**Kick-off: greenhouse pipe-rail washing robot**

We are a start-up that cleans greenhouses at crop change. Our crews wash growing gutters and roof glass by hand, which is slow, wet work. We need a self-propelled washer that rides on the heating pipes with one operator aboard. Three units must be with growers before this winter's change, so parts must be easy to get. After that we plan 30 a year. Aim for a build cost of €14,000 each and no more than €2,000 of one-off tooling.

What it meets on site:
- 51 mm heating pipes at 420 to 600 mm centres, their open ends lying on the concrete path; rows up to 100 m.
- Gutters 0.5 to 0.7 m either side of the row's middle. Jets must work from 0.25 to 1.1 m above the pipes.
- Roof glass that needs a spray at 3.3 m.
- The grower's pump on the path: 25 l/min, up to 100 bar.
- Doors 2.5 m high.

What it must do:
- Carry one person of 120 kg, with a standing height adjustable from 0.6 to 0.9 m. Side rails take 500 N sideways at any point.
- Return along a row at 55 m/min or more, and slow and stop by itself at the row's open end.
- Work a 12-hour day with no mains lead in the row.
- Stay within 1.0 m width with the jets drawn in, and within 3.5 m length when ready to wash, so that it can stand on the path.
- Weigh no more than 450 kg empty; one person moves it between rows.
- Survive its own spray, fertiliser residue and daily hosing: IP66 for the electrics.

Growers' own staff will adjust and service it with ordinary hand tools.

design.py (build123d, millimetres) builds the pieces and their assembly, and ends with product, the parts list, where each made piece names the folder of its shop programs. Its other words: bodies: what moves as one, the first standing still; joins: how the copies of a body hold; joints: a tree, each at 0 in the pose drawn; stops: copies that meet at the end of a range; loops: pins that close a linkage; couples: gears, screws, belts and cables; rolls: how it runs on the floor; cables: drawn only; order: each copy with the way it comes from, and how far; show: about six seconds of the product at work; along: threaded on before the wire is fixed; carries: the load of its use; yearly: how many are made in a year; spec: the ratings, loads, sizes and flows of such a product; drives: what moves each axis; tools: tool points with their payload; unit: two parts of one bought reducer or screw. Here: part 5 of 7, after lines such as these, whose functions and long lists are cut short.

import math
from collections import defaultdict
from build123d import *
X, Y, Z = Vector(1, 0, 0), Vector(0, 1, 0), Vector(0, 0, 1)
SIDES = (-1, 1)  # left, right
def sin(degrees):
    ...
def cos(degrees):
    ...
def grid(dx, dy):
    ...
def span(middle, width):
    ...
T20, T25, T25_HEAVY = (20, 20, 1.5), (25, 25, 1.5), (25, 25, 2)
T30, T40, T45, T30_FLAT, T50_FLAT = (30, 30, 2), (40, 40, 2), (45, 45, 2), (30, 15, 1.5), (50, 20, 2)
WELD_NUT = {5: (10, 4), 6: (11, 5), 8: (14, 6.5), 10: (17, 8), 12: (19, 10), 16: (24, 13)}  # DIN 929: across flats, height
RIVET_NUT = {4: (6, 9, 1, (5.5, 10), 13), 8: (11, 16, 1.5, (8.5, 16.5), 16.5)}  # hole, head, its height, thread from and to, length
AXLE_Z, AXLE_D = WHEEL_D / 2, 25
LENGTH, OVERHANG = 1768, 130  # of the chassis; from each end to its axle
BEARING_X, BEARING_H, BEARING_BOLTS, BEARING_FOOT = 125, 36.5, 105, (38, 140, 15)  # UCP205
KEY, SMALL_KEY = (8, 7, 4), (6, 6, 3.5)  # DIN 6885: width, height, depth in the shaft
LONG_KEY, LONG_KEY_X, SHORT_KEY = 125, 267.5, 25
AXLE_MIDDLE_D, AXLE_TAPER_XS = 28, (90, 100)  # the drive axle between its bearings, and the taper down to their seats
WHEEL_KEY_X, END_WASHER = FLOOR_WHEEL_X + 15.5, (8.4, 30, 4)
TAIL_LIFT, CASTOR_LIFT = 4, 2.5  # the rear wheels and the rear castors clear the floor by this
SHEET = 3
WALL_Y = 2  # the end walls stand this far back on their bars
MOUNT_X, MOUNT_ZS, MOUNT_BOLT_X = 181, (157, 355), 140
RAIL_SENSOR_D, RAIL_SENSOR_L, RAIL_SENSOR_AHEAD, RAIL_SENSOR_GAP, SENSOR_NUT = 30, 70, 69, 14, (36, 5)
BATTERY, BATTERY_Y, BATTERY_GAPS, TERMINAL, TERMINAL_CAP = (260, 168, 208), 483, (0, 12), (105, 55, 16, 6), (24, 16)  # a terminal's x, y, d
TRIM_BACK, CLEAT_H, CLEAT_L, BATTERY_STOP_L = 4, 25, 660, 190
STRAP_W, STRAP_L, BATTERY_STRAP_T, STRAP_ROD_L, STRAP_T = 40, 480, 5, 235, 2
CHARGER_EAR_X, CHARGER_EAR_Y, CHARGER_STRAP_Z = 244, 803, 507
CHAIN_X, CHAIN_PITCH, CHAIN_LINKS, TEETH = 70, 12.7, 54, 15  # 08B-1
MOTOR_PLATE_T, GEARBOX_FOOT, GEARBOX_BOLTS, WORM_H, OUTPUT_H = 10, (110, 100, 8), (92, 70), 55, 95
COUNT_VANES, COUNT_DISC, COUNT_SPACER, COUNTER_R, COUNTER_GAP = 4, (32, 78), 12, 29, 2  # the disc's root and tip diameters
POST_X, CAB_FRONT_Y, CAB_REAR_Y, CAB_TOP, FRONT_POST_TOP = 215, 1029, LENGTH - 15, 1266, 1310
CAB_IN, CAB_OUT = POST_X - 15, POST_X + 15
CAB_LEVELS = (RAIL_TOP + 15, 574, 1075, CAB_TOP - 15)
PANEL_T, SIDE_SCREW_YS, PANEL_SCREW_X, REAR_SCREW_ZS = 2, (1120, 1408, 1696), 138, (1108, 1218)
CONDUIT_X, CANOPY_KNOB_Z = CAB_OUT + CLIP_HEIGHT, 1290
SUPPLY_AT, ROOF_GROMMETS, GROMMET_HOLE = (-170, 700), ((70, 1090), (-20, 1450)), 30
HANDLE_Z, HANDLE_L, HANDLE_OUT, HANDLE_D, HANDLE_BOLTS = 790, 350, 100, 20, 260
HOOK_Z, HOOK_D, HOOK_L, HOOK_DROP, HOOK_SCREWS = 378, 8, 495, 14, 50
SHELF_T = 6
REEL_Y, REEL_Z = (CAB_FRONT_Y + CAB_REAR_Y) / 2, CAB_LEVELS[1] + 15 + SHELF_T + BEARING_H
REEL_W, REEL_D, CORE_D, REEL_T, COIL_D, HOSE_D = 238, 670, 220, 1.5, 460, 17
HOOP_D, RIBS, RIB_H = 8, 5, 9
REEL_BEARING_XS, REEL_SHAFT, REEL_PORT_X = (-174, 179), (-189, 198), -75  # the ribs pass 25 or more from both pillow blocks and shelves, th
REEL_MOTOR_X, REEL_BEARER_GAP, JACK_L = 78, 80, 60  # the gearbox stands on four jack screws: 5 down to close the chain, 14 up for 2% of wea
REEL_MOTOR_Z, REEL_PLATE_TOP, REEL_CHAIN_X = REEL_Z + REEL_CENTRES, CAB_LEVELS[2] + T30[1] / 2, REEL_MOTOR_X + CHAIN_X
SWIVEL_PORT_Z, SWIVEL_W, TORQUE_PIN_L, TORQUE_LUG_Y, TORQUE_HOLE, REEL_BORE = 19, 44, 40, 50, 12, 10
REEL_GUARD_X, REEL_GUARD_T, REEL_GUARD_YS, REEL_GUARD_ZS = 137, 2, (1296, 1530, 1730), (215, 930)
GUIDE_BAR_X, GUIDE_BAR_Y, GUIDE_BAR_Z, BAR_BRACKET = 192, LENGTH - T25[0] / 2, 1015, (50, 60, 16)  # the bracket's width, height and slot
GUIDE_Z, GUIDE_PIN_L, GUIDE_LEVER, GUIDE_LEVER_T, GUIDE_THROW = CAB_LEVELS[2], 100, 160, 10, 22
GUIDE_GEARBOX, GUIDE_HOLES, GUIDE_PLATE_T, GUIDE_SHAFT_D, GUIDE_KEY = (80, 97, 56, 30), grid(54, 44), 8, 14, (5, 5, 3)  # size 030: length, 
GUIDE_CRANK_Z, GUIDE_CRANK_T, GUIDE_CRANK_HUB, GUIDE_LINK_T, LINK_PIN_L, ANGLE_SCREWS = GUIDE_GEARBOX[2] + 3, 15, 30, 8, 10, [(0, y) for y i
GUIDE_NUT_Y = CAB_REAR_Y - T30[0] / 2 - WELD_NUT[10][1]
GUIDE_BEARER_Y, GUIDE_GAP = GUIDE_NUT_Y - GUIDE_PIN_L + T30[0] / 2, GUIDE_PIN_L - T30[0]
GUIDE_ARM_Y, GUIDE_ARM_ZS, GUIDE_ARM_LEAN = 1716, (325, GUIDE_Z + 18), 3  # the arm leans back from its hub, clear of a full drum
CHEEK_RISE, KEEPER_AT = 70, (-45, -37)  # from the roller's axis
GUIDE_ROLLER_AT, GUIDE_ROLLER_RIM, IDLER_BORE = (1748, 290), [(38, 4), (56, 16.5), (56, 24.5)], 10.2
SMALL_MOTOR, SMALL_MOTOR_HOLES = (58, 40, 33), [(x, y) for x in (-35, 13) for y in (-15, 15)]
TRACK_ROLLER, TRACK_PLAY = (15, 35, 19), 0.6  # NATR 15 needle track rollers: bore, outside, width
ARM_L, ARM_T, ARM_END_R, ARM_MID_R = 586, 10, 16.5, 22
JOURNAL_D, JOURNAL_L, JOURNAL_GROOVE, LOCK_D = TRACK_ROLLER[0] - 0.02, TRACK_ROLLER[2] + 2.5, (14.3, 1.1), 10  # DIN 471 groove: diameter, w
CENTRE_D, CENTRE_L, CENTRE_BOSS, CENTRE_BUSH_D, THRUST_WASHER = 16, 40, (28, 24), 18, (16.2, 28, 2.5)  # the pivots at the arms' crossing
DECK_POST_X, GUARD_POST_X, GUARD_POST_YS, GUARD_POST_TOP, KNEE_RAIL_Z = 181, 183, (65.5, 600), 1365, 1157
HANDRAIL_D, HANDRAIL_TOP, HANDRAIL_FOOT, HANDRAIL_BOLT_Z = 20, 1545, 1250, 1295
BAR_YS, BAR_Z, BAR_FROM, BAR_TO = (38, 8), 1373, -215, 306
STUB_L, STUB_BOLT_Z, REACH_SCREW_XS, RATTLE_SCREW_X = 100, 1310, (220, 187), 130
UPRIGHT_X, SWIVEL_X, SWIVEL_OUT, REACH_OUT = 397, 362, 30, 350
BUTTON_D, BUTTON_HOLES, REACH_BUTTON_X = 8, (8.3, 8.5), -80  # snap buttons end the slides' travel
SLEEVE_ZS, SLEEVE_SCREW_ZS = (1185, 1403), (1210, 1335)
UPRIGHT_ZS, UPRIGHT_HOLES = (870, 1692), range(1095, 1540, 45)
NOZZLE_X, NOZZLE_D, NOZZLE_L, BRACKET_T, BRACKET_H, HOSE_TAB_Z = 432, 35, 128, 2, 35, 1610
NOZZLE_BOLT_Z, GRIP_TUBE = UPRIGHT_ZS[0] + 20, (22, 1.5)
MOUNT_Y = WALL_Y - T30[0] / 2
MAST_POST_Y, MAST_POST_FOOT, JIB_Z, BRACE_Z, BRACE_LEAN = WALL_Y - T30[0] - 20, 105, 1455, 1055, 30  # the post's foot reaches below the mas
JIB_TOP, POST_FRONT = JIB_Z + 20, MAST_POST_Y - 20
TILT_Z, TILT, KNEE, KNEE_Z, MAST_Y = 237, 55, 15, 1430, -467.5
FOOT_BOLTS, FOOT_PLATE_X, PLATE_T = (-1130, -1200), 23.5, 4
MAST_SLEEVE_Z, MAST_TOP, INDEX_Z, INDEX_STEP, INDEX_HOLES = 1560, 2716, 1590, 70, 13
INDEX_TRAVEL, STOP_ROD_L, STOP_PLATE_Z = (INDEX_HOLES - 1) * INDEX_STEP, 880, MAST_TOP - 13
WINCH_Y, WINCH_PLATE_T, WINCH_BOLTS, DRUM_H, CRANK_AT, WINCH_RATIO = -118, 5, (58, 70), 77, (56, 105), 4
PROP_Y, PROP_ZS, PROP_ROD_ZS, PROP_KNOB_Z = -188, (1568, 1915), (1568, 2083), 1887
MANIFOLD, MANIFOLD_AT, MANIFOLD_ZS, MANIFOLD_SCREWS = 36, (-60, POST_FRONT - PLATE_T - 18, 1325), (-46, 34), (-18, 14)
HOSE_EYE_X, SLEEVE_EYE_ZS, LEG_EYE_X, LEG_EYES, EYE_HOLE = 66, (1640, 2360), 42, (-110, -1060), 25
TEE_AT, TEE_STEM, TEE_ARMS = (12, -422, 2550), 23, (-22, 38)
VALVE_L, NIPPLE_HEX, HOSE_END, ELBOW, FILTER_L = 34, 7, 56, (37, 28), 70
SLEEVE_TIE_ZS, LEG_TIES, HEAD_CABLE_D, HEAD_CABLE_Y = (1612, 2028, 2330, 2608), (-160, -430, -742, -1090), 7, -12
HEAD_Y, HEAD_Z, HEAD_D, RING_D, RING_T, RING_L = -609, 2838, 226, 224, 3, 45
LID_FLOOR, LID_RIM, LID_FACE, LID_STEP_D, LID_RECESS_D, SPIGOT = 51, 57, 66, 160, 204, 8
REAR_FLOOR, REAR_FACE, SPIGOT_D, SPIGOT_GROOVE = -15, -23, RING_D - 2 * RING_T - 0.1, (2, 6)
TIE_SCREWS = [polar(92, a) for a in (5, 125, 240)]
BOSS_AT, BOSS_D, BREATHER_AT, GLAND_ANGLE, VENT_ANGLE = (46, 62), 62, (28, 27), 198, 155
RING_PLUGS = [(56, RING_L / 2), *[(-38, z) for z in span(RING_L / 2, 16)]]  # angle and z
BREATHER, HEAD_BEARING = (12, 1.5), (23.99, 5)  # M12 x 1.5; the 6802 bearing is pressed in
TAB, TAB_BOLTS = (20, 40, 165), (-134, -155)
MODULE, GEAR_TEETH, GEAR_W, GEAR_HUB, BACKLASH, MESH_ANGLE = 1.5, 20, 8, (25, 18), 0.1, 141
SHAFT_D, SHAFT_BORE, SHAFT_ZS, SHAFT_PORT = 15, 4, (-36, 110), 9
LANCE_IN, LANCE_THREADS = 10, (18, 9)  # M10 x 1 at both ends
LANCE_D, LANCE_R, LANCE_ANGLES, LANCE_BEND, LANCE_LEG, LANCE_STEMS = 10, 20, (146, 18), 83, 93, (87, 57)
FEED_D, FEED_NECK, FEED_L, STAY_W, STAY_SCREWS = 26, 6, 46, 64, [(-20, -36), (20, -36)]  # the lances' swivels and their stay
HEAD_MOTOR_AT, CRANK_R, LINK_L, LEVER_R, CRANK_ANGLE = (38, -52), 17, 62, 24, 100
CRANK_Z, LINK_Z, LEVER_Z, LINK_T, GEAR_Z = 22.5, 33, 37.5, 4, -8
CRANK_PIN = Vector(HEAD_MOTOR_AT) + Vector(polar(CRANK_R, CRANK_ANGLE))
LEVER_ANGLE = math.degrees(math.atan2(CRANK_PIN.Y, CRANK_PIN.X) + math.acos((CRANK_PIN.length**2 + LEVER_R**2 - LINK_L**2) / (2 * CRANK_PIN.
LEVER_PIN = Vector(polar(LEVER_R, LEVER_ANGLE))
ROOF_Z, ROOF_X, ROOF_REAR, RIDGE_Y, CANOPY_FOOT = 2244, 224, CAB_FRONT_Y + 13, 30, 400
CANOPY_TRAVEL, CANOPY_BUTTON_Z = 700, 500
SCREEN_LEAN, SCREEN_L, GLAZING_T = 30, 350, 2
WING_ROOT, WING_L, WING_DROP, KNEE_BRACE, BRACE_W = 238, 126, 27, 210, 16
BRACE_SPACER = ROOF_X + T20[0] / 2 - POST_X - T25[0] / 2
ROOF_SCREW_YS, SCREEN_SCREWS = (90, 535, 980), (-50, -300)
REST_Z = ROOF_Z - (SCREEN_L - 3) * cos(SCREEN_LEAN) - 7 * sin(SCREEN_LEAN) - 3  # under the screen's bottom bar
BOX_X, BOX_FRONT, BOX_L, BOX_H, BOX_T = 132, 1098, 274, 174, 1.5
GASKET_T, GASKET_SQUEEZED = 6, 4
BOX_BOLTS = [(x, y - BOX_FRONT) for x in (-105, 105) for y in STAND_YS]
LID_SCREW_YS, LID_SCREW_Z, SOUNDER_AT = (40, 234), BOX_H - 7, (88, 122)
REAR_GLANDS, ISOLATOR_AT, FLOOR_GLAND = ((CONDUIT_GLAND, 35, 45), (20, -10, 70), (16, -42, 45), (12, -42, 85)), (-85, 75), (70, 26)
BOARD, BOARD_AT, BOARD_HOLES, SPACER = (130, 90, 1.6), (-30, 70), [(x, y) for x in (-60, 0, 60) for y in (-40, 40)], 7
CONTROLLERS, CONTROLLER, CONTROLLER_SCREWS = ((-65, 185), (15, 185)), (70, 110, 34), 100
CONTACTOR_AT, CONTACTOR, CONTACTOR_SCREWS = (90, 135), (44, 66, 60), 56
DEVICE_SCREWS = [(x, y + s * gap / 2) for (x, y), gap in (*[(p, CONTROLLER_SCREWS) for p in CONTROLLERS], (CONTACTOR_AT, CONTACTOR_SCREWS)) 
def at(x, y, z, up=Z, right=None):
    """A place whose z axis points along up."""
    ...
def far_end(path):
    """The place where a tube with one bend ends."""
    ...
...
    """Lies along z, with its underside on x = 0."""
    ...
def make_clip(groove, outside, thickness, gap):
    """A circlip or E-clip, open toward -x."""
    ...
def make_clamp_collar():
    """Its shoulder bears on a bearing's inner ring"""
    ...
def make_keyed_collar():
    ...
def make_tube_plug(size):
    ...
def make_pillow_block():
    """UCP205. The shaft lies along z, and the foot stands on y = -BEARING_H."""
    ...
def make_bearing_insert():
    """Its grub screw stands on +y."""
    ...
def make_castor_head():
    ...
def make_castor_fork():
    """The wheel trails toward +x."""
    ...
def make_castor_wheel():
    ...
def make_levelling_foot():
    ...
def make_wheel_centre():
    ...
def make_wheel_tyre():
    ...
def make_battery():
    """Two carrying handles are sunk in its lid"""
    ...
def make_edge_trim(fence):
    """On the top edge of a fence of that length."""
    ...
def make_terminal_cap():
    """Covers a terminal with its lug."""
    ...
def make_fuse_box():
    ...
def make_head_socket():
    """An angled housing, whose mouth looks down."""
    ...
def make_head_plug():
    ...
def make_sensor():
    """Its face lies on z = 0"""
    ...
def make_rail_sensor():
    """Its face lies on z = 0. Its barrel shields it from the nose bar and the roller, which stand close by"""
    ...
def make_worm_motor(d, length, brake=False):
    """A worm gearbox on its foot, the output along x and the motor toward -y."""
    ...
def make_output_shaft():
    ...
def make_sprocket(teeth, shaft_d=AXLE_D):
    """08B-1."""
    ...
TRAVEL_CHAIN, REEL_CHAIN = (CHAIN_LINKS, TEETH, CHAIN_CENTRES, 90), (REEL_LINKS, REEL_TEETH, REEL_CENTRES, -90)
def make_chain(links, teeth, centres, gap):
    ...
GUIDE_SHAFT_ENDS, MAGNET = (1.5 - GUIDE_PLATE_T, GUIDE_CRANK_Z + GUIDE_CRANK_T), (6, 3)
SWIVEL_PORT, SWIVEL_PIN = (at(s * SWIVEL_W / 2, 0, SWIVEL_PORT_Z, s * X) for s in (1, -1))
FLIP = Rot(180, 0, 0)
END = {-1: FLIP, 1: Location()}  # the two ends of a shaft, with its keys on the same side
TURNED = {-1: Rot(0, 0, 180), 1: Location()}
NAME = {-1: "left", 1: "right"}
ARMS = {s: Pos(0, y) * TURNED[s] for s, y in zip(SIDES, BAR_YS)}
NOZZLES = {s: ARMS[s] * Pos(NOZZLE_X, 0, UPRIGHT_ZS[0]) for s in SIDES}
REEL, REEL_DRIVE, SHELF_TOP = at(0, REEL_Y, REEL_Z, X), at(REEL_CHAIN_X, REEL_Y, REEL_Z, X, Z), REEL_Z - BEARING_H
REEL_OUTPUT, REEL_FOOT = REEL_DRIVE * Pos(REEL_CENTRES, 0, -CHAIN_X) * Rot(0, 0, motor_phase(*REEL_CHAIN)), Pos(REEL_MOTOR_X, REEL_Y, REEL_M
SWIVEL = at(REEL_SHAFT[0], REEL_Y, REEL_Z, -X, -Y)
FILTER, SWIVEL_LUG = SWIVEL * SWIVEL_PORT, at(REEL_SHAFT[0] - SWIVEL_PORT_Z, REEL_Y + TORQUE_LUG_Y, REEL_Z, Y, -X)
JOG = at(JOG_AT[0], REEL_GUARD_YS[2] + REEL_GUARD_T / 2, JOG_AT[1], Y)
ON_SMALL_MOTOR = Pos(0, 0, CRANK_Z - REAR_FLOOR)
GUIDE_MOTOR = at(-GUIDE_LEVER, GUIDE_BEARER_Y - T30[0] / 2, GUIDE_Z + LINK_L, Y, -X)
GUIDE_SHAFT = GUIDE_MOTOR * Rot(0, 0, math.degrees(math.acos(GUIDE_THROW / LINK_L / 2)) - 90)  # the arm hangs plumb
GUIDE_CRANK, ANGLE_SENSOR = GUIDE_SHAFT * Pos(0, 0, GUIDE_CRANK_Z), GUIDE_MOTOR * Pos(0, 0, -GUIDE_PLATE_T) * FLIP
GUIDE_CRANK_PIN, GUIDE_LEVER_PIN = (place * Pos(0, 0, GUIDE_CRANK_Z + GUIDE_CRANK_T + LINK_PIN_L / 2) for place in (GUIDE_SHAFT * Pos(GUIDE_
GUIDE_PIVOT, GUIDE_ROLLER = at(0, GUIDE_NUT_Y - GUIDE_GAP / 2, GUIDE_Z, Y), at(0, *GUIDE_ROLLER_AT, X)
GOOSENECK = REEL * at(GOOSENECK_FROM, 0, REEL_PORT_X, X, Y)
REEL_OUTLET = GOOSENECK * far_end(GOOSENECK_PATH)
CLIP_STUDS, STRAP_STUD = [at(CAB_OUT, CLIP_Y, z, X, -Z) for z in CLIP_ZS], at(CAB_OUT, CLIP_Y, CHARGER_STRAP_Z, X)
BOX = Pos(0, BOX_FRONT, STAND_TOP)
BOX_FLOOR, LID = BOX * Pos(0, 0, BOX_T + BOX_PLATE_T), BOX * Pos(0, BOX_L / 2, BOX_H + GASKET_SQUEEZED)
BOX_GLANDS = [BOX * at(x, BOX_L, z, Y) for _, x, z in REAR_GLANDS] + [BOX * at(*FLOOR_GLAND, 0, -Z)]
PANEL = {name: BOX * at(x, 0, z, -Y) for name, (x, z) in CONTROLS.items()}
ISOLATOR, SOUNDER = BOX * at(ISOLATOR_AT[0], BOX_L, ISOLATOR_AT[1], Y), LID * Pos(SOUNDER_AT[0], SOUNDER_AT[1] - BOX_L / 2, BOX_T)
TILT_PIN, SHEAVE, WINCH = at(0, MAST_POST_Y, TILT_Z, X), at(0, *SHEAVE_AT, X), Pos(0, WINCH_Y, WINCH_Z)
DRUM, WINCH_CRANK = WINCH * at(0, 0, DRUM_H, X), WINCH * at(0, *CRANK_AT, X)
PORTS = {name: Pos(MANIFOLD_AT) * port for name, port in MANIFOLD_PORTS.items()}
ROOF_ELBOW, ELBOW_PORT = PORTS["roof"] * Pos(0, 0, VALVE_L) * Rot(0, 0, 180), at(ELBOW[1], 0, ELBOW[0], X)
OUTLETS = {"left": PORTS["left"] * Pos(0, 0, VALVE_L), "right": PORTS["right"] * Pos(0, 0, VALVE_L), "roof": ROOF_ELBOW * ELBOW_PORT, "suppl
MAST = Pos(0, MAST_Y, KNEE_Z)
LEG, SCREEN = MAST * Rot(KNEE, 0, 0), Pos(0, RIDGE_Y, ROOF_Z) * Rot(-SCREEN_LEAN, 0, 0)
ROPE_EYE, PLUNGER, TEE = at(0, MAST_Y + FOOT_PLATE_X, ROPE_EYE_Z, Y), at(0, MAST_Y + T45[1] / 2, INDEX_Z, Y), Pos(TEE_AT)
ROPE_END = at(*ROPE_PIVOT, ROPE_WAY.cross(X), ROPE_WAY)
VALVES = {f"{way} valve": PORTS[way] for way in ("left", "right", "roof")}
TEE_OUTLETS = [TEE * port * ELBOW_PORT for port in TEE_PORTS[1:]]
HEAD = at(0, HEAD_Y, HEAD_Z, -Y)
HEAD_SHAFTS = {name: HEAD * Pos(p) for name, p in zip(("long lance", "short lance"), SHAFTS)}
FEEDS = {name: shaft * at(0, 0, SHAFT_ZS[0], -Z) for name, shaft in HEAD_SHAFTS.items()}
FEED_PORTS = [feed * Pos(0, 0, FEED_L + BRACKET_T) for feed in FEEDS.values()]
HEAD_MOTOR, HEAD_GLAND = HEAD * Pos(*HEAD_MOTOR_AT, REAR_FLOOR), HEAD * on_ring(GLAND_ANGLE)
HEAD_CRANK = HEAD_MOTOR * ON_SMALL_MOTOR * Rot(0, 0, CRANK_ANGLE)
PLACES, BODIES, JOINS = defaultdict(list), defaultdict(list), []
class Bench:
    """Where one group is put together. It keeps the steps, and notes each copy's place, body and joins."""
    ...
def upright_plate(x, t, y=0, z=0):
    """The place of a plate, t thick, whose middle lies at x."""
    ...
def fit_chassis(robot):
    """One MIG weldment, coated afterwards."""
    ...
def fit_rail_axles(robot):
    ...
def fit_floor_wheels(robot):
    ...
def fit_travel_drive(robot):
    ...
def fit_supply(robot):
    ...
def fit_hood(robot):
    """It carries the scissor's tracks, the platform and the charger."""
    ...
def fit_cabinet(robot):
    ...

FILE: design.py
def fit_reel(robot):
    bench = Bench("reel set", "reel")
    shaft = bench.put("Reel shaft", REEL)
    neck = bench.put("Gooseneck", GOOSENECK, weld=shaft)
    bench.put("Weld nipple", REEL_OUTLET, weld=neck)
    flange = bench.put("Reel flange", REEL * Pos(0, 0, -REEL_W / 2 - REEL_T), way=-X, weld=shaft)
    core = bench.put("Reel core", REEL, travel=340, weld=flange)
    flange += bench.put("Reel flange", REEL * Pos(0, 0, REEL_W / 2), travel=80, weld=shaft + core)
    for s, disc in zip(SIDES, flange):
        bench.put("Reel hoop", REEL * Pos(0, 0, s * (REEL_W + REEL_T) / 2), way=s * X, weld=[disc])
        bench.put("Reel rib", *[REEL * Rot(0, 0, (k + 0.5) * 360 / RIBS) * at(0, s * SHEET / 2, s * (REEL_W / 2 + REEL_T), -s * Y) for k in range(RIBS)], way=s * X, weld=[disc])
    bench.put("Hose end G3/8", REEL_OUTLET, travel=10, then=[REEL_OUTLET.x_axis.direction * -REEL_D / 2])
    bench.wind("Hose", REEL, "wound", linked=core)
    bench.keyed_wheel("Reel sprocket", REEL * Pos(0, 0, REEL_MOTOR_X), 90)
    for s, x in zip(SIDES, REEL_BEARING_XS):
        bench.pillow_block(*[at(x, REEL_Y, REEL_Z, X, Y)] * 2, s * 50)
    jacks = [REEL_FOOT * Pos(p) for p in grid(*GEARBOX_BOLTS)]
    robot.put("Bolt M8x60", *[at(place.position.X, place.position.Y, REEL_PLATE_TOP - MOTOR_PLATE_T, -Z) for place in jacks], travel=100, then=[Y * 500])
    robot.fit(bench, Y, 750)
    bolts = [Pos(x, y, SHELF_TOP + BEARING_FOOT[2]) for x in REEL_BEARING_XS for y in span(REEL_Y, BEARING_BOLTS)]
    robot.put("Washer M10", *bolts, travel=100, then=[Y * 500])
    robot.put("Bolt M10x35", *[place * Pos(0, 0, WASHER[10][2]) for place in bolts], travel=100, then=[Y * 500])
    robot.put("Lock nut M10", *[place * Pos(0, 0, -BEARING_FOOT[2] - SHELF_T) * FLIP for place in bolts], travel=100, then=[Y * 500])
    robot.put("Swivel body", SWIVEL)
    robot.also("Swivel spindle", SWIVEL, "reel")
    grommet = robot.put("Swivel grommet", SWIVEL_LUG, travel=20)
    robot.put("Shoulder screw 6x40", SWIVEL * SWIVEL_PIN * Pos(0, 0, TORQUE_PIN_L), press=grommet)
    robot.put("Filter", FILTER)
    robot.hose_end(FILTER * Pos(0, 0, FILTER_L))
    robot.put("Nut M8", *[place * Pos(0, 0, -WASHER[8][2] - JACK_NUT[1]) for place in jacks])
    robot.put("Washer M8", *[place * Pos(0, 0, -WASHER[8][2]) for place in jacks])
    robot.put("Reel motor", REEL_FOOT, travel=40, then=[Y * 250, Z * 300])
    robot.also("Reel motor shaft", REEL_OUTPUT, "reel motor")
    for piece, z in (("Washer M8", 0), ("Lock nut M8", WASHER[8][2])):
        robot.put(piece, *[place * Pos(0, 0, GEARBOX_FOOT[2] + z) for place in jacks], travel=40)
    robot.keyed_wheel("Sprocket", REEL_OUTPUT, 34, "reel motor", then=[Y * 250, Z * 300])
    robot.wind("Reel chain", REEL_DRIVE, "opened")
    robot.put("Reel guard", Location(), way=Y, travel=480)
    robot.put("Tapping screw 4.8x13", *[place * Pos(0, 0, REEL_GUARD_T) for place in REEL_GUARD_SCREWS], travel=20)
    robot.put("Jog switch", JOG)
    robot.put("Panel nut", JOG * Pos(0, 0, -REEL_GUARD_T) * FLIP, travel=46)


def fit_hose_guide(robot):
    drive = Bench("guide drive", "guide crank")
    drive.put("Guide motor", GUIDE_MOTOR, body="chassis")
    drive.also("Guide motor shaft", GUIDE_SHAFT)
    drive.put("Magnet", GUIDE_SHAFT * Pos(0, 0, GUIDE_SHAFT_ENDS[0]), way=-Y, glue=["Guide motor shaft-1"])
    drive.put("Key 5x5x14", GUIDE_CRANK * Pos(GUIDE_SHAFT_D / 2 - GUIDE_KEY[2], 0, GUIDE_CRANK_T / 2 - 0.5), way=GUIDE_CRANK.x_axis.direction, travel=10)
    drive.put("Guide crank", GUIDE_CRANK, travel=20)
    drive.put("Set screw M5x6", GUIDE_CRANK * at(-GUIDE_SHAFT_D / 2 - 6, 0, GUIDE_CRANK_T / 2, -X), travel=10)
    robot.fit(drive, Y, 10, then=[Z * 300])
    robot.put("Cap screw M6x16", *[ANGLE_SENSOR * Pos(p) for p in GUIDE_HOLES], travel=20)
    robot.put("Angle sensor", ANGLE_SENSOR, travel=20)
    robot.put("Cap screw M4x10", *[ANGLE_SENSOR * Pos(x, y, 3) for x, y in ANGLE_SCREWS], travel=20)
    bench, cheeks = Bench("hose guide", "guide arm"), []
    arm = bench.put("Guide arm", Pos(0, GUIDE_ARM_Y, GUIDE_Z) * Rot(GUIDE_ARM_LEAN, 0, 0) * Pos(0, 0, -GUIDE_Z))
    hub = bench.put("Guide hub", GUIDE_PIVOT, weld=arm)
    bench.put("Guide lever", GUIDE_LEVER_PIN * Pos(0, 0, LINK_PIN_L / 2), way=-X, weld=arm)
    for s in SIDES:
        cheeks += bench.put("Guide cheek", upright_plate(s * (T50_FLAT[0] + SHEET) / 2, SHEET, *GUIDE_ROLLER_AT), way=s * X, weld=arm)
    bench.put("Keeper", GUIDE_ROLLER * Pos(KEEPER_AT), way=-Z, weld=cheeks)
    bench.bushes(hub, GUIDE_PIVOT, GUIDE_GAP)
    bench.put("Guide roller", GUIDE_ROLLER, way=Y, body="guide roller")
    bench.fork_pin(10, 60, GUIDE_ROLLER)
    robot.fit(bench, -Z, 35, then=[Y * 150])
    robot.put("Shoulder screw 12x100", at(0, GUIDE_NUT_Y - GUIDE_PIN_L, GUIDE_Z, -Y), travel=GUIDE_PIN_L + 18)
    robot.put("Guide link", at(*GUIDE_LEVER_PIN.position, Y, GUIDE_CRANK_PIN.position - GUIDE_LEVER_PIN.position) * Pos(0, 0, -GUIDE_LINK_T / 2), way=Z, travel=200, body="guide link")
    robot.put("Shoulder screw 10x10", GUIDE_LEVER_PIN * at(0, 0, -LINK_PIN_L / 2, -Z), travel=25, then=[Z * -60, Y * 200], body="guide arm")
    robot.put("Shoulder screw 10x10", GUIDE_CRANK_PIN * Pos(0, 0, LINK_PIN_L / 2), body="guide crank")
    bench = Bench("guide bar set")
    bar = bench.put("Guide bar", Pos(0, GUIDE_BAR_Y, GUIDE_BAR_Z))
    bench.put("Bar bracket", *[at(s * POST_X, LENGTH, GUIDE_BAR_Z, Y, s * X) for s in SIDES], weld=bar)
    bench.put("Tube plug 25", *[at(s * GUIDE_BAR_X, GUIDE_BAR_Y, GUIDE_BAR_Z, s * X) for s in SIDES], press=bar)
    robot.fit(bench, Y, 40)
    robot.put("Washer M8", *[at(s * POST_X, LENGTH + SHEET, GUIDE_BAR_Z, Y) for s in SIDES])
    robot.bolt(8, 50, WASHER[8][2] + SHEET + T30[0], *[at(s * POST_X, LENGTH + SHEET + WASHER[8][2], GUIDE_BAR_Z, Y) for s in SIDES])


def fit_handles(robot):
    for s in SIDES:
        bench = Bench(f"{NAME[s]} handle")
        strip = bench.put("Handle strip", at(s * POST_X, LENGTH + SHEET, HANDLE_Z, -Y))
        bench.put("Handle", at(s * POST_X, LENGTH + SHEET, HANDLE_Z - HANDLE_L / 2, Y, Z), weld=strip)
        robot.fit(bench, Y, 40)
        robot.bolt(6, 40, SHEET + T30[0], *[at(s * POST_X, LENGTH + SHEET, z, Y) for z in span(HANDLE_Z, HANDLE_BOLTS)])
    bench = Bench("hook")
    strip = bench.put("Hook strip", at(POST_X, LENGTH + SHEET, HOOK_Z, -Y))
    bench.put("Hose hook", Pos(POST_X, LENGTH + SHEET + HOOK_D / 2 * sin(HOOK_DROP), HOOK_Z) * Rot(-HOOK_DROP, 0, 0) * at(0, 0, 0, Y, -Z), weld=strip)
    robot.fit(bench, Y, 40)
    robot.put("Tapping screw 4.8x13", *[at(POST_X, LENGTH + SHEET, z, Y) for z in span(HOOK_Z, HOOK_SCREWS)], travel=20)


def fit_control_box(robot):
    bench, posts = Bench("control box"), [BOX_FLOOR * Pos(Vector(BOARD_AT) + p) for p in BOARD_HOLES]
    shell = bench.put("Box shell", BOX)
    for s in SIDES:
        side = bench.put("Box side", BOX * upright_plate(s * (BOX_X - BOX_T / 2), BOX_T), way=s * X, weld=shell)
        bench.put("Rivet nut M4", *[BOX * at(s * BOX_X, y, LID_SCREW_Z, s * X) for y in LID_SCREW_YS], crimp=side)
    bench.put("Weld stud M6x30", *[BOX * Pos(p) * FLIP for p in BOX_BOLTS], weld=shell)
    bench.put("Weld stud M6x16", *[BOX * Pos(x, y, BOX_T) for x, y in BOX_BOLTS], travel=BOX_H, weld=shell)
    for piece, places in (("Box plate", [BOX * Pos(0, 0, BOX_T)]), ("Lock nut M6", [BOX_FLOOR * Pos(p) for p in BOX_BOLTS]), ("Board spacer", posts),
                          ("Control board", [BOX_FLOOR * Pos(*BOARD_AT, SPACER)]), ("Pan screw M3x12", [place * Pos(0, 0, SPACER + BOARD[2]) for place in posts]),
                          ("Motor controller", [BOX_FLOOR * Pos(p) for p in CONTROLLERS]), ("Contactor", [BOX_FLOOR * Pos(CONTACTOR_AT)]),
                          ("Pan screw M4x8", [BOX_FLOOR * Pos(x, y, 3) for x, y in DEVICE_SCREWS])):
        bench.put(piece, *places, travel=BOX_H)
    robot.fit(bench, Z, 40)
    for piece, z in (("Washer M6", T20[1]), ("Lock nut M6", T20[1] + WASHER[6][2])):
        robot.put(piece, *[BOX * at(x, y, -z, -Z) for x, y in BOX_BOLTS], travel=20)
    for (d, *_), place in zip(REAR_GLANDS, BOX_GLANDS):
        robot.gland(d, place, BOX_T)
    robot.gland(20, BOX_GLANDS[-1], BOX_T, travel=BOX_H)
    robot.put("Stop legend", PANEL["Stop button"])
    for piece, place in (*PANEL.items(), ("Isolator", ISOLATOR)):
        robot.put(piece, place)
        robot.put("Panel nut", place * Pos(0, 0, -BOX_T) * FLIP, travel=46)
    bench = Bench("box cover")
    lid = bench.put("Box lid", LID)
    bench.put("Box gasket", LID * Pos(0, 0, -GASKET_T), way=-Z, glue=lid)
    bench.put("Sounder", SOUNDER)
    bench.put("Panel nut", SOUNDER * Pos(0, 0, -BOX_T) * FLIP)
    robot.fit(bench, Z, 60)
    robot.put("Pan screw M4x12", *[BOX * at(s * (BOX_X + RIVET_NUT[4][2] + BOX_T), y, LID_SCREW_Z, s * X) for s in SIDES for y in LID_SCREW_YS])


def fit_crossbar(robot):
    """Handrails and crossbar stand in the posts; the bolts across them are pins, and their lock nuts are only made snug."""
    for s in SIDES:
        robot.put("Handrail", at(s * GUARD_POST_X, GUARD_POST_YS[0], HANDRAIL_FOOT, Z, Y), travel=130, body="deck")
        robot.bolt(6, 35, T25[0], *[at(s * (GUARD_POST_X + T25[0] / 2), y, HANDRAIL_BOLT_Z, s * X) for y in GUARD_POST_YS], body="deck")
    bench = Bench("crossbar", "deck")
    bars = bench.put("Rear crossbar", ARMS[-1] * Pos(0, 0, BAR_Z))
    bars += bench.put("Front crossbar", ARMS[1] * Pos(0, 0, BAR_Z), way=-Y, weld=bars)
    bench.put("Crossbar stub", *[Pos(s * DECK_POST_X, BAR_YS[0]) for s in SIDES], way=-Z, weld=bars[:1])
    for s, bar, x in zip(SIDES, bars, REACH_SCREW_XS):
        bench.put("Stainless weld nut M8", ARMS[s] * Pos(x, 0, BAR_Z + T30[1] / 2), weld=[bar])
        bench.put("Stainless weld nut M6", at(s * RATTLE_SCREW_X, BAR_YS[1] - T30[0] / 2, BAR_Z, -Y), weld=bars[1:])
    for s, bar in zip(SIDES, bars):
        bench.put("Tube plug 30", ARMS[s] * at(BAR_FROM, 0, BAR_Z, -X), press=[bar])
    bench.put("Warning plate", at(0, BAR_YS[0] + T30[0] / 2, BAR_Z, Y), glue=bars[:1])
    robot.fit(bench, Z, 110)
    robot.bolt(8, 40, T30[0], *[at(s * (DECK_POST_X + T30[0] / 2), BAR_YS[0], STUB_BOLT_Z, s * X) for s in SIDES], body="deck")


def fit_side_arm(robot, s):
    arm, side = ARMS[s], NAME[s]
    upright, pivot = arm * Pos(UPRIGHT_X, 0) * TURNED[s], arm * at(SWIVEL_X, 0, BAR_Z, -Y)
    reach, swivel, lance = (Bench(f"{side} {part} set", f"{side} {part}") for part in ("reach", "sleeve", "upright"))
    tube = reach.put("Reach tube", arm * Pos(0, 0, BAR_Z))
    reach.put("Arm gusset", arm * at(BAR_TO, PLATE_T / 2, BAR_Z - T25[1] / 2, -Y), way=-Z, weld=tube)
    reach.put("Bar sleeve", pivot, weld=tube)
    reach.put("Reach button", arm * at(REACH_BUTTON_X, 0, BAR_Z, -Z), way=-s * X, travel=170, snap=tube)
    sleeve = swivel.put("Arm sleeve", upright)
    swivel.put("Arm lug", *[pivot * END[k] * Pos(0, 0, T30[0] / 2) for k in SIDES], weld=sleeve)
    swivel.put("Stainless weld nut M8", *[upright * at(0, -T30[0] / 2, z, -Y) for z in SLEEVE_SCREW_ZS], weld=sleeve)
    reach.fit(swivel, s * X, 60)
    reach.put("Friction washer", *[pivot * END[k] * Pos(0, 0, T25[0] / 2) for k in SIDES], way=Z, body=swivel.body)
    reach.bolt(8, 50, T30[0] + 2 * SHEET, Pos(pivot.position) * at(0, -T30[0] / 2 - SHEET, 0, -Y), body=swivel.body)
    robot.fit(reach, s * X, 540)
    robot.put("Wing screw", arm * Pos(REACH_SCREW_XS[s > 0], 0, BAR_Z + T25[1] / 2 + 16), travel=20, body="deck")
    tube = lance.put("Upright", upright)
    cap = lance.put("Hose bracket", arm * Pos(UPRIGHT_X, 0, UPRIGHT_ZS[1]), travel=90, weld=tube)
    lance.put("Nozzle sleeve", arm * at(UPRIGHT_X, 0, NOZZLE_BOLT_Z, X), weld=tube)
    post = lance.put("Grip post", arm * Pos(UPRIGHT_X, 0, UPRIGHT_ZS[1] + BRACKET_T), weld=cap)
    lance.put("Grip", arm * Pos(UPRIGHT_X, 0, UPRIGHT_ZS[1] + BRACKET_T), travel=100, press=post)
    lance.put("Bracket grommet", arm * Pos(UPRIGHT_X, 0, UPRIGHT_ZS[1] - BRACKET_T / 2) * HOSE_TAB, way=-Z, travel=20)
    robot.fit(lance, Z, 560)
    robot.put("Wing screw", *[upright * at(0, -T25[0] / 2 - 16, z, -Y) for z in SLEEVE_SCREW_ZS], body=swivel.body)
    robot.put("Nozzle bracket", arm * Pos(UPRIGHT_X, 0, UPRIGHT_ZS[0]), way=s * X, body=lance.body)
    robot.bolt(6, 35, T25[0] + BRACKET_T, arm * at(UPRIGHT_X + T25[0] / 2 + BRACKET_T, 0, NOZZLE_BOLT_Z, X), body=lance.body)
    nozzle = robot.put("Nozzle body", NOZZLES[s], way=-Z, body=lance.body)
    robot.also("Nozzle guard", NOZZLES[s], lance.body, press=nozzle)
    robot.hose_end(NOZZLES[s] * Pos(0, 0, BRACKET_T), "G1/4", body=lance.body)


def manifold():
    bench = Bench("manifold set")
    bench.put("Manifold", Pos(MANIFOLD_AT))
    for name, place in VALVES.items():
        bench.put("Valve body", place)
        bench.also("Valve handle", place, name)
    bench.put("Relief valve", PORTS["relief"])
    bench.put("Elbow", ROOF_ELBOW)
    for outlet in OUTLETS.values():
        bench.hose_end(outlet)
    return bench


def fit_post(robot):
    """A TIG weldment with jib and prop, which carries the winch and the manifold."""
    bench, mounts, cheeks = Bench("post set"), [], []
    post = bench.put("Mast post", Pos(0, MAST_POST_Y))
    for z in MOUNT_ZS:
        mounts += bench.put("Mount tube", Pos(0, MOUNT_Y, z), way=Y, weld=post)
        bench.put("Mount sleeve", *[at(s * MOUNT_BOLT_X, MOUNT_Y, z, Y) for s in SIDES], weld=mounts[-1:])
    sleeve = bench.put("Hinge sleeve", TILT_PIN, weld=post)
    jib = bench.put("Jib", Pos(0, 0, JIB_Z), way=-Y, weld=post)
    bench.put("Brace", Pos(0, POST_FRONT, BRACE_Z) * Rot(BRACE_LEAN, 0, 0), way=X, weld=post + jib)
    for s, piece in zip(SIDES, ("Left fork", "Right fork")):
        bench.put(piece, Location(), way=s * X, weld=jib)
        cheeks += bench.put("Prop cheek", upright_plate(s * (T40[0] + SHEET) / 2, SHEET, PROP_Y, JIB_Z), way=s * X, weld=jib)
    cap = bench.put("Prop cap", Pos(0, PROP_Y, PROP_ZS[0] - SHEET), weld=cheeks)
    tube = bench.put("Prop tube", Pos(0, PROP_Y), weld=cap)
    bench.put("Stainless weld nut M6", at(0, PROP_Y - T25[0] / 2, PROP_KNOB_Z, -Y), weld=tube)
    bench.put("Winch plate", Pos(0, WINCH_Y, JIB_TOP), weld=post + jib)
    bench.put("Manifold bracket", at(MANIFOLD_AT[0], POST_FRONT, MANIFOLD_AT[2], -Y), way=-X, weld=post)
    for mount, z in zip(mounts, MOUNT_ZS):
        bench.put("Tube plug 30", *[at(s * MOUNT_X, MOUNT_Y, z, s * X) for s in SIDES], press=[mount])
    bench.bushes(sleeve, TILT_PIN, 2 * FOOT_PLATE_X)
    bench.put("Sheave", SHEAVE, way=Z, body="sheave")
    bench.fork_pin(10, 50, SHEAVE)
    bench.put("Winch frame", WINCH, way=Y, travel=160)
    bench.also("Winch drum", DRUM, "winch drum")
    for s in SIDES:
        bench.also("Winch flange", DRUM * END[s], "winch drum")
    bench.also("Winch crank", WINCH_CRANK, "winch crank")
    for x, y in grid(*WINCH_BOLTS):
        bench.put("Lock nut M8", WINCH * at(x, y, 6, Z, Y), way=Y * math.copysign(1, y), travel=24 if y > 0 else 18, then=[Z * 19, X * 2 * x] * (y < 0))
        bench.put("Bolt M8x20", WINCH * at(x, y, -WINCH_PLATE_T, -Z, Y), travel=24)
    bench.fit(manifold(), -X, 160)
    bench.put("Bolt M6x10", *[at(MANIFOLD_AT[0], POST_FRONT, MANIFOLD_AT[2] + z, Y) for z in MANIFOLD_SCREWS])
    robot.put("Bolt M6x10", *[at(s * RATTLE_SCREW_X, BAR_YS[1] - T25[0] / 2 - 10.2, BAR_Z, -Y) for s in SIDES], body="deck")  # they take up the right arm's play
    robot.fit(bench, -Y, 200)
    robot.locked(10, 45, *[at(s * MOUNT_BOLT_X, WALL_Y - T30[0], z, -Y) for s in SIDES for z in MOUNT_ZS])


def head_spindle(name, k):
    """A hollow shaft with its gear; the first also has the lever and the link."""
    bench, shaft = Bench(name + " spindle", name), HEAD_SHAFTS[name]
    gear, lever = shaft * Pos(0, 0, GEAR_Z) * Rot(0, 0, MESH_ANGLE + 90 + k * 180 / GEAR_TEETH), shaft * Pos(0, 0, LEVER_Z) * Rot(0, 0, LEVER_ANGLE)
    bench.put("Head shaft", shaft)
    if k == 0:
        bench.put("Head lever", lever, way=Y, travel=90)
        bench.put("Set screw M5x6", lever * at(-SHAFT_D / 2 - 6, 0, 5, -X))
        bench.put("Link", HEAD * at(LEVER_PIN.X, LEVER_PIN.Y, LINK_Z, Z, CRANK_PIN - LEVER_PIN), way=Y, travel=90, body="head link")
        bench.put("Shoulder screw 6x5", lever * at(LEVER_R, 0, -5, -Z))
    bench.put("Head gear", gear, way=Y)
    bench.put("Set screw M5x5", gear * at(SHAFT_D / 2 + 5, 0, 13, X))
    return bench


def roof_head():
    head, band, front = (Bench(name, "mast top") for name in ("roof head", "head band", "head front"))
    back = head.put("Rear lid", HEAD)
    head.put("O-ring 213x3", HEAD * Pos(0, 0, SPIGOT / 2))
    for name, shaft in HEAD_SHAFTS.items():
        head.put("Bearing outer ring", shaft * Pos(0, 0, REAR_FLOOR - HEAD_BEARING[1]), press=back)
        head.also("Bearing inner ring", shaft * Pos(0, 0, REAR_FLOOR - HEAD_BEARING[1]), name)
    head.put("Head motor", HEAD_MOTOR, travel=20)
    head.also("Head motor shaft", HEAD_CRANK * ON_SMALL_MOTOR.inverse(), "head crank")
    head.put("Crank", HEAD_CRANK, travel=12, body="head crank")
    head.put("Set screw M5x6", HEAD_CRANK * at(-9.5, 0, 5, -X), travel=10, body="head crank")
    head.sealed("Cap screw M4x14", 4, *[HEAD_MOTOR * Pos(x, y, REAR_FACE - REAR_FLOOR) * FLIP for x, y in SMALL_MOTOR_HOLES], travel=20)
    for k, name in enumerate(HEAD_SHAFTS):
        head.fit(head_spindle(name, k), -Y, 90)
    head.put("Shoulder screw 6x5", HEAD_CRANK * Pos(CRANK_R, 0, 15), body="head crank")
    ring = band.put("Head ring", HEAD)
    band.put("Head tab", HEAD * Pos(0, 0, RING_L / 2), way=-Z, weld=ring)
    band.gland(12, HEAD_GLAND, RING_T + 0.4)
    band.sealed("Pan screw M5x5", 5, *[HEAD * on_ring(*plug) for plug in RING_PLUGS])
    band.sealed("Vent nipple", 5, HEAD * on_ring(VENT_ANGLE))
    head.fit(band, -Y, 120)
    lid = front.put("Front lid", HEAD)
    front.put("O-ring 213x3", HEAD * Pos(0, 0, RING_L - SPIGOT / 2), way=Y)
    for name, shaft in HEAD_SHAFTS.items():
        front.put("Bearing outer ring", shaft * Pos(0, 0, LID_FLOOR), way=Y, press=lid)
        front.also("Bearing inner ring", shaft * Pos(0, 0, LID_FLOOR), name)
    front.put("Sweep knob", HEAD * Pos(*BOSS_AT, LID_FACE))
    front.put("Sweep potentiometer", HEAD * at(*BOSS_AT, LID_FLOOR, -Z))
    front.put("Breather", HEAD * Pos(*BREATHER_AT, LID_FACE))
    head.fit(front, -Y, 90)
    head.sealed("Cap screw M5x80", 5, *[HEAD * Pos(x, y, LID_RIM) for x, y in TIE_SCREWS], travel=90)
    for k, (name, shaft) in reversed(list(enumerate(HEAD_SHAFTS.items()))):
        root, lance = shaft * Pos(0, 0, SHAFT_ZS[1] - LANCE_IN) * Rot(0, 0, LANCE_ANGLES[k]), Bench(name + " set", name)
        head.put("V-ring", shaft * Pos(0, 0, LID_FACE), shaft * at(0, 0, REAR_FACE, -Z), body=name, press=[f"Head shaft-{k + 1}"])
        head.put("Seal cap", shaft * Pos(0, 0, LID_FACE), body=name, press=[f"Head shaft-{k + 1}"])
        lance.put(name.capitalize(), root)
        lance.put("Thin nut M10x1", root * Pos(0, 0, LANCE_IN), way=Y)
        lance.put("Fan nozzle", root * far_end(LANCE_PATHS[k]))
        head.fit(lance, -Y, 40)
        head.put("Feed swivel body", FEEDS[name])
        head.also("Feed swivel spindle", FEEDS[name], name)
    head.put("Swivel stay", HEAD * FEED_FRAME, way=Y)
    head.sealed("Cap screw M5x10", 5, *[HEAD * FEED_FRAME * at(x, y, -BRACKET_T, -Z) for x, y in STAY_SCREWS])
    for inlet in FEED_PORTS:
        head.hose_end(inlet)
    return head

def fit_mast(robot):
    mast, top, across = Bench("mast set", "mast"), Bench("mast sleeve set", "mast top"), 2 * (FOOT_PLATE_X + PLATE_T)
    leg = mast.put("Mast leg", LEG)
    tube = mast.put("Mast tube", MAST, weld=leg)
    eyes = [LEG * Pos(-T40[0] / 2, 0, z) * TURNED[-1] for z in LEG_EYES]
    mast.put("Leg eye", *eyes, way=-X, weld=leg)
    mast.put("Leg sleeve", *[LEG * at(0, 0, z, X) for z in FOOT_BOLTS], weld=leg)
    mast.put("Leg sleeve", ROPE_EYE * Pos(0, 0, -FOOT_PLATE_X), weld=tube)
    limit = Bench("mast stop", "mast top")
    limit.put("Stop plate", Pos(0, MAST_Y, STOP_PLATE_Z), body="mast", weld=tube)
    limit.put("Rod M6x880", Pos(0, MAST_Y, MAST_TOP + 12), travel=STOP_ROD_L)
    limit.put("Lock nut M6", at(0, MAST_Y, STOP_PLATE_Z - INDEX_TRAVEL, -Z))
    limit.put("Nut M6", at(0, MAST_Y, MAST_TOP, -Z), way=Z)
    mast.fit(limit, Z, STOP_ROD_L)
    mast.put("Eye grommet", *[eye * Pos(LEG_EYE_X - T40[0] / 2, 0) for eye in eyes], travel=20)
    for s in SIDES:
        mast.put("Foot plate", LEG * upright_plate(s * (FOOT_PLATE_X + PLATE_T / 2), PLATE_T), way=s * X)
    mast.bolt(8, 65, across, *[LEG * at(across / 2, 0, z, X) for z in FOOT_BOLTS])
    mast.put("Eye bolt", ROPE_EYE)
    mast.also("Rope end", ROPE_END)
    mast.put("Lock nut M8", ROPE_EYE * Pos(0, 0, -2 * FOOT_PLATE_X) * FLIP)
    sleeve = top.put("Mast sleeve", Pos(0, MAST_Y))
    top.put("Mast cap", Pos(0, MAST_Y, MAST_TOP), weld=sleeve)
    top.put("Sleeve eye", *[Pos(T45[0] / 2, MAST_Y, z) for z in SLEEVE_EYE_ZS], way=X, weld=sleeve)
    top.put("Tee bracket", Pos(TEE_AT[0], MAST_Y + T45[1] / 2, TEE_AT[2] - SHEET) * Rot(0, 0, 90), way=Y, weld=sleeve)
    top.put("Head bracket", *[upright_plate(s * (TAB[0] + PLATE_T) / 2, PLATE_T, HEAD_Y - RING_L / 2, HEAD_Z) for s in SIDES], way=-Y, weld=sleeve)
    top.put("Weld nut M16x1.5", PLUNGER, weld=sleeve)
    top.put("Eye grommet", *[Pos(HOSE_EYE_X, MAST_Y, z) for z in SLEEVE_EYE_ZS], travel=20)
    top.put("Tee", TEE)
    top.put("Elbow", *[TEE * port for port in TEE_PORTS[1:]])
    for outlet in (TEE * Pos(0, 0, -SHEET) * FLIP, *TEE_OUTLETS):
        top.hose_end(outlet)
    top.fit(roof_head(), -Y, 100)
    top.bolt(8, 40, TAB[0] + 2 * PLATE_T, *[at(TAB[0] / 2 + PLATE_T, HEAD_Y - RING_L / 2, HEAD_Z + z, X) for z in TAB_BOLTS])
    mast.fit(top, Z, MAST_TOP - MAST_SLEEVE_Z + 10)
    mast.put("Lock nut M6", Pos(0, MAST_Y, MAST_TOP + SHEET), travel=15, body="mast top")
    mast.put("Plunger body", PLUNGER, body="mast top")
    mast.also("Plunger knob", PLUNGER, "plunger")
    for z in SLEEVE_TIE_ZS:
        mast.wind("Sleeve tie", Pos(0, MAST_Y, z), "tied", body="mast top", tie=sleeve)
    for z in LEG_TIES:
        mast.wind("Leg tie", LEG * Pos(0, 0, z), "tied", tie=leg)
    robot.fit(mast, -Y, 200)
    robot.fork_pin(12, 60, TILT_PIN, body="mast")


def fit_canopy(robot):
    prop, bench, droppers = Bench("prop set", "prop"), Bench("canopy set", "canopy"), []
    stem = prop.put("Prop rod", Pos(0, PROP_Y))
    prop.put("Prop rest", Pos(0, PROP_Y, REST_Z - PLATE_T), travel=160, weld=stem)
    prop.put("Tube plug 20", Pos(0, PROP_Y, PROP_ROD_ZS[1]), press=stem)
    robot.fit(prop, Z, PROP_ZS[1] - PROP_ROD_ZS[0] + 10)
    robot.put("Star knob", at(0, PROP_Y - T20[0] / 2 - 12, PROP_KNOB_Z, -Y))
    beams = bench.put("Roof beam", Pos(-ROOF_X, 0, ROOF_Z))
    ties = bench.put("Canopy bar", *[Pos(0, y, ROOF_Z) for y in (RIDGE_Y + T20[0], ROOF_REAR - T20[0] / 2)], weld=beams)
    beams += bench.put("Roof beam", Pos(ROOF_X, 0, ROOF_Z), weld=ties)
    for s, beam in zip(SIDES, beams):
        post = bench.put("Canopy post", Pos(s * POST_X, CAB_FRONT_Y), way=-Z, weld=[beam, ties[1]])
        bench.put("Post button", at(s * POST_X, CAB_FRONT_Y, CANOPY_BUTTON_Z, -Y, Z), way=-Z, travel=150, snap=post)
        bench.put("Nozzle sleeve", at(s * POST_X, CAB_FRONT_Y, ROOF_Z - KNEE_BRACE, s * X), weld=post)
        bench.put("Beam sleeve", at(s * ROOF_X, CAB_FRONT_Y - KNEE_BRACE, ROOF_Z, s * X), weld=[beam])
        droppers += bench.put("Screen beam", SCREEN * Pos(s * ROOF_X, 0), way=-Y, weld=[beam])
    bench.put("Canopy bar", SCREEN * Pos(0, 0, T20[1] / 2 - SCREEN_L), way=-Z, weld=droppers)
    for s, beam in zip(SIDES, beams):
        foot = at(s * (ROOF_X + T20[0] / 2), CAB_FRONT_Y, ROOF_Z - KNEE_BRACE, s * X, Z - Y)
        bench.put("Brace spacer", foot * Pos(0, 0, -BRACE_SPACER))
        bench.put("Knee brace", foot)
        bench.bolt(6, 45, PLATE_T + BRACE_SPACER + T25[0], foot * Pos(0, 0, PLATE_T))
        bench.bolt(6, 35, PLATE_T + T20[0], foot * Pos(KNEE_BRACE / cos(45), 0, PLATE_T))
        bench.put("Tube plug 20", at(s * ROOF_X, ROOF_REAR, ROOF_Z, Y), press=[beam])
    bench.put("Screen", SCREEN * at(0, -T20[0] / 2, 0, -Y))
    bench.put("Tapping screw 3.5x9.5", *[SCREEN * at(s * ROOF_X, -T20[0] / 2 - GLAZING_T, z, -Y) for s in SIDES for z in SCREEN_SCREWS])
    bench.put("Roof", Pos(0, 0, ROOF_Z + T20[1] / 2))
    bench.put("Tapping screw 3.5x9.5", *[Pos(s * ROOF_X, y, ROOF_Z + T20[1] / 2 + GLAZING_T) for s in SIDES for y in ROOF_SCREW_YS])
    robot.fit(bench, Z, FRONT_POST_TOP - CANOPY_FOOT + 10)
    robot.put("Star knob", *[at(s * POST_X, CAB_FRONT_Y - T25[0] / 2 - 12, CANOPY_KNOB_Z, -Y) for s in SIDES])


def fit_panels(robot):
    robot.put("Top panel", Pos(0, 0, CAB_TOP), way=Y, travel=780)
    robot.put("Tapping screw 4.8x13", *[Pos(s * PANEL_SCREW_X, y, CAB_TOP + PANEL_T) for s in SIDES for y in (CAB_FRONT_Y, CAB_REAR_Y)])
    robot.put("Panel grommet", *[Pos(x, y, CAB_TOP) for x, y in ROOF_GROMMETS], travel=20)
    robot.put("Rear panel", at(0, LENGTH + PANEL_T, 0, -Y), way=Y)
    for s in SIDES:
        robot.put("Tapping screw 4.8x13", *[at(s * POST_X, LENGTH + PANEL_T, z, Y) for z in REAR_SCREW_ZS])
        robot.put("Side panel", upright_plate(s * (CAB_OUT + PANEL_T / 2), PANEL_T), way=s * X)
        robot.put("Tapping screw 4.8x13", *[at(s * (CAB_OUT + PANEL_T), y, z, s * X) for y in SIDE_SCREW_YS for z in CAB_LEVELS])
    robot.put("P-clip", *CLIP_STUDS)
    robot.put("Charger strap", Pos(CHARGER_EAR_X, CHARGER_EAR_Y, CHARGER_STRAP_Z), way=X)
    seats = [stud * Pos(0, 0, 1.6) for stud in CLIP_STUDS] + [STRAP_STUD * Pos(0, 0, STRAP_T)]
    robot.put("Washer M5", *seats)
    robot.put("Lock nut M5", *[seat * Pos(0, 0, WASHER[5][2]) for seat in seats])
    robot.bolt(5, 16, 4 + STRAP_T, at(CHARGER_EAR_X, CHARGER_EAR_Y - 4, CHARGER_STRAP_Z, -Y))


# Screws that have neither lock nut nor spring washer go in with thread-locker, and all water threads with thread sealant.
ROBOT = Bench("robot")
for stage in (fit_chassis, fit_rail_axles, fit_floor_wheels, fit_travel_drive, fit_supply, fit_hood, fit_cabinet, fit_reel, fit_hose_guide, fit_handles, fit_control_box, fit_crossbar):
    stage(ROBOT)
for hand in SIDES:
    fit_side_arm(ROBOT, hand)
for stage in (fit_post, fit_mast, fit_canopy, fit_panels):
    stage(ROBOT)


if __name__ == "__main__":
    assembly = Compound(children=[
        *(PLACES["Tray"] * make_tray()),  # Tray
        *(PLACES["Front wall"] * make_front_wall()),  # Front wall
        *(PLACES["Rear wall"] * make_rear_wall()),  # Rear wall
        *(PLACES["Middle beam"] * make_middle_beam()),  # Middle beam
        *(PLACES["Rail"] * make_rail()),  # Rail
        *(PLACES["Tail wall"] * make_tail_wall()),  # Tail wall
        *(PLACES["Axle bearer"] * make_axle_bearer()),  # Axle bearer
        *(PLACES["Nose bar"] * make_nose_bar()),  # Nose bar
        *(PLACES["Tail bar"] * make_tail_bar()),  # Tail bar
        *(PLACES["Castor bar"] * make_castor_bar()),  # Castor bar
        *(PLACES["Foot bar"] * make_foot_bar()),  # Foot bar
        *(PLACES["Sensor plate"] * make_sensor_plate()),  # Sensor plate
        *(PLACES["Notch cover"] * make_notch_cover()),  # Notch cover
        *(PLACES["Slot plate"] * make_slot_plate()),  # Slot plate
        *(PLACES["Castor sleeve"] * make_castor_sleeve()),  # Castor sleeve
        *(PLACES["Mount bar"] * make_mount_bar()),  # Mount bar
        *(PLACES["Left cover"] * make_left_cover()),  # Left cover
        *(PLACES["Right cover"] * make_right_cover()),  # Right cover
        *(PLACES["Left tail cover"] * make_left_tail_cover()),  # Left tail cover
        *(PLACES["Right tail cover"] * make_right_tail_cover()),  # Right tail cover
        *(PLACES["Axle cheek"] * make_axle_cheek()),  # Axle cheek
        *(PLACES["Middle axle"] * make_middle_axle()),  # Middle axle
        *(PLACES["Rear pad"] * make_rear_pad()),  # Rear pad
        *(PLACES["Rail sleeve"] * make_rail_sleeve()),  # Rail sleeve
        *(PLACES["Travel plate"] * make_travel_plate()),  # Travel plate
        *(PLACES["Weld nut M10"] * make_nut(10, *WELD_NUT[10])),  # Weld nut M10
        *(PLACES["Battery cleat"] * make_battery_cleat()),  # Battery cleat
        *(PLACES["Battery stop"] * make_battery_stop()),  # Battery stop
        *(PLACES["Weld nut M8"] * make_nut(8, *WELD_NUT[8])),  # Weld nut M8
        *(PLACES["Tube plug 40"] * make_tube_plug(T40)),  # Tube plug 40
        *(PLACES["Tube plug 30"] * make_tube_plug(T30)),  # Tube plug 30
        *(PLACES["Rivet nut M8"] * make_rivet_nut(8)),  # Rivet nut M8
        *(PLACES["Front axle"] * make_front_axle()),  # Front axle
        *(PLACES["Front roller"] * make_front_roller()),  # Front roller
        *(PLACES["Roller bearing outer ring"] * make_ring(32.5, 47, 12)),  # Roller bearing outer ring
        *(PLACES["Roller bearing inner ring"] * make_ring(AXLE_D, 32, 12)),  # Roller bearing inner ring
        *(PLACES["Clamp collar"] * make_clamp_collar()),  # Clamp collar
        *(PLACES["Cap screw M5x16"] * make_cap_screw(5, 16)),  # Cap screw M5x16
        *(PLACES["Roller yoke"] * make_roller_yoke()),  # Roller yoke
        *(PLACES["Cap screw M4x8"] * make_cap_screw(4, 8)),  # Cap screw M4x8
        *(PLACES["Rail sensor"] * make_rail_sensor()),  # Rail sensor
        *(PLACES["Sensor nut"] * make_nut(RAIL_SENSOR_D, *SENSOR_NUT)),  # Sensor nut
        *(PLACES["Bolt M10x25"] * make_bolt(10, 25)),  # Bolt M10x25
        *(PLACES["Pillow block"] * make_pillow_block()),  # Pillow block
        *(PLACES["Bearing insert"] * make_bearing_insert()),  # Bearing insert
        *(PLACES["Set screw M6x5"] * make_set_screw(6, 5)),  # Set screw M6x5
        *(PLACES["Key 8x7x125"] * make_key(KEY, LONG_KEY)),  # Key 8x7x125
        *(PLACES["Rail roller"] * make_rail_roller()),  # Rail roller
        *(PLACES["Keyed collar"] * make_keyed_collar()),  # Keyed collar
        *(PLACES["Cap screw M5x20"] * make_cap_screw(5, 20)),  # Cap screw M5x20
        *(PLACES["Circlip"] * make_clip(23.9, 31, 1.2, 4)),  # Circlip
        *(PLACES["Washer M10"] * make_ring(*WASHER[10])),  # Washer M10
        *(PLACES["Spring washer M10"] * make_ring(*SPRING_WASHER[10])),  # Spring washer M10
        *(PLACES["Bolt M10x30"] * make_bolt(10, 30)),  # Bolt M10x30
        *(PLACES["Drive axle"] * make_drive_axle()),  # Drive axle
        *(PLACES["Key 8x7x25"] * make_key(KEY, SHORT_KEY)),  # Key 8x7x25
        *(PLACES["Axle sprocket"] * make_sprocket(TEETH, AXLE_MIDDLE_D)),  # Axle sprocket
        *(PLACES["Sprocket"] * make_sprocket(TEETH)),  # Sprocket
        *(PLACES["Set screw M6x6"] * make_set_screw(6, 6)),  # Set screw M6x6
        *(PLACES["Key 6x6x25"] * make_key(SMALL_KEY, SHORT_KEY)),  # Key 6x6x25
        *(PLACES["Floor wheel"] * make_floor_wheel()),  # Floor wheel
        *(PLACES["Large washer"] * make_ring(*END_WASHER)),  # Large washer
        *(PLACES["Spring washer M8"] * make_ring(*SPRING_WASHER[8])),  # Spring washer M8
        *(PLACES["Bolt M8x20"] * make_bolt(8, 20)),  # Bolt M8x20
        *(PLACES["Middle pin"] * make_middle_pin()),  # Middle pin
        *(PLACES["Middle roller"] * make_middle_roller()),  # Middle roller
        *(PLACES["Wheel stub"] * make_wheel_stub()),  # Wheel stub
        *(PLACES["Wheel centre"] * make_wheel_centre()),  # Wheel centre
        *(PLACES["Wheel tyre"] * make_wheel_tyre()),  # Wheel tyre
        *(PLACES["Castor arm"] * make_castor_arm()),  # Castor arm
        *(PLACES["Packing washer"] * make_ring(10.5, 25, TAIL_LIFT)),  # Packing washer
        *(PLACES["Shim washer"] * make_ring(10.5, 25, TAIL_LIFT - CASTOR_LIFT)),  # Shim washer
        *(PLACES["Castor head"] * make_castor_head()),  # Castor head
        *(PLACES["Castor fork"] * make_castor_fork()),  # Castor fork
        *(PLACES["Castor wheel"] * make_castor_wheel()),  # Castor wheel
        *(PLACES["Lock nut M10"] * make_lock_nut(10)),  # Lock nut M10
        *(PLACES["Levelling foot"] * make_levelling_foot()),  # Levelling foot
        *(PLACES["Nut M10"] * make_nut(10, 16, 8.4)),  # Nut M10
        *(PLACES["Travel motor"] * make_worm_motor(100, 230, brake=True)),  # Travel motor
        *(PLACES["Travel motor shaft"] * make_output_shaft()),  # Travel motor shaft
        *(PLACES["Washer M8"] * make_ring(*WASHER[8])),  # Washer M8
        *(PLACES["Chain"] * make_chain(*TRAVEL_CHAIN)),  # Chain
        *(PLACES["Disc spacer"] * make_ring(8.4, 20, COUNT_SPACER)),  # Disc spacer
        *(PLACES["Count disc"] * make_count_disc()),  # Count disc
        *(PLACES["Bolt M8x30"] * make_bolt(8, 30)),  # Bolt M8x30
        *(PLACES["Chain guard"] * make_chain_guard()),  # Chain guard
        *(PLACES["Guard skirt"] * make_guard_skirt()),  # Guard skirt
        *(PLACES["Sensor"] * make_sensor()),  # Sensor
        *(PLACES["Thin nut M12x1"] * make_nut(12, 18, 6)),  # Thin nut M12x1
        *(PLACES["Tapping screw 4.8x13"] * make_pan_screw(4.8, 13)),  # Tapping screw 4.8x13
        *(PLACES["Fuse box"] * make_fuse_box()),  # Fuse box
        *(PLACES["Bolt M6x10"] * make_bolt(6, 10)),  # Bolt M6x10
        *(PLACES["Head socket"] * make_head_socket()),  # Head socket
        *(PLACES["Pan screw M4x8"] * make_pan_screw(4, 8)),  # Pan screw M4x8
        *(PLACES["Head plug"] * make_head_plug()),  # Head plug
        *(PLACES["Rod M8x235"] * make_threaded_rod(8, STRAP_ROD_L)),  # Rod M8x235
        *(PLACES["Battery"] * make_battery()),  # Battery
        *(PLACES["Rod sleeve"] * make_ring(8.2, BATTERY_GAPS[1], BATTERY[2])),  # Rod sleeve
        *(PLACES["Cleat trim"] * make_edge_trim(CLEAT_L)),  # Cleat trim
        *(PLACES["Stop trim"] * make_edge_trim(BATTERY_STOP_L)),  # Stop trim
        *(PLACES["Terminal cap"] * make_terminal_cap()),  # Terminal cap
        *(PLACES["Battery strap"] * make_battery_strap()),  # Battery strap
        *(PLACES["Bolt M8x12"] * make_bolt(8, 12)),  # Bolt M8x12
        *(PLACES["Hood"] * make_hood()),  # Hood
        *(PLACES["Riser"] * make_riser()),  # Riser
        *(PLACES["Left channel"] * make_left_channel()),  # Left channel
        *(PLACES["Stop block"] * make_stop_block()),  # Stop block
        *(PLACES["Right channel"] * make_right_channel()),  # Right channel
        *(PLACES["Base front"] * make_base_front()),  # Base front
        *(PLACES["Weld nut M6"] * make_nut(6, *WELD_NUT[6])),  # Weld nut M6
        *(PLACES["Tube plug 30x15"] * make_tube_plug(T30_FLAT)),  # Tube plug 30x15
        *(PLACES["Hatch lid"] * make_hatch_lid()),  # Hatch lid
        *(PLACES["Fuse lid"] * make_fuse_lid()),  # Fuse lid
        *(PLACES["Bolt M6x12"] * make_bolt(6, 12)),  # Bolt M6x12
        *(PLACES["Inner arm"] * make_inner_arm()),  # Inner arm
        *(PLACES["Low slide rod"] * make_low_slide_rod()),  # Low slide rod
        *(PLACES["Top pivot rod"] * make_top_pivot_rod()),  # Top pivot rod
        *(PLACES["Inner stud"] * make_inner_stud()),  # Inner stud
        *(PLACES["Pivot boss"] * make_pivot_boss()),  # Pivot boss
        *(PLACES["Track roller inner ring"] * make_ring(TRACK_ROLLER[0], 27, TRACK_ROLLER[2])),  # Track roller inner ring
        *(PLACES["Track roller outer ring"] * make_ring(27.1, TRACK_ROLLER[1], TRACK_ROLLER[2] - 1)),  # Track roller outer ring
        *(PLACES["Roller circlip"] * make_clip(JOURNAL_GROOVE[0], 19, 1, 3)),  # Roller circlip
        *(PLACES["Outer arm"] * make_outer_arm()),  # Outer arm
        *(PLACES["Low pivot rod"] * make_low_pivot_rod()),  # Low pivot rod
        *(PLACES["Top slide rod"] * make_top_slide_rod()),  # Top slide rod
        *(PLACES["Outer stud"] * make_outer_stud()),  # Outer stud
        *(PLACES["Bush 16x18x10"] * make_ring(CENTRE_D + 0.05, CENTRE_BUSH_D + 0.04, ARM_T)),  # Bush 16x18x10
        *(PLACES["Thrust washer"] * make_ring(*THRUST_WASHER)),  # Thrust washer
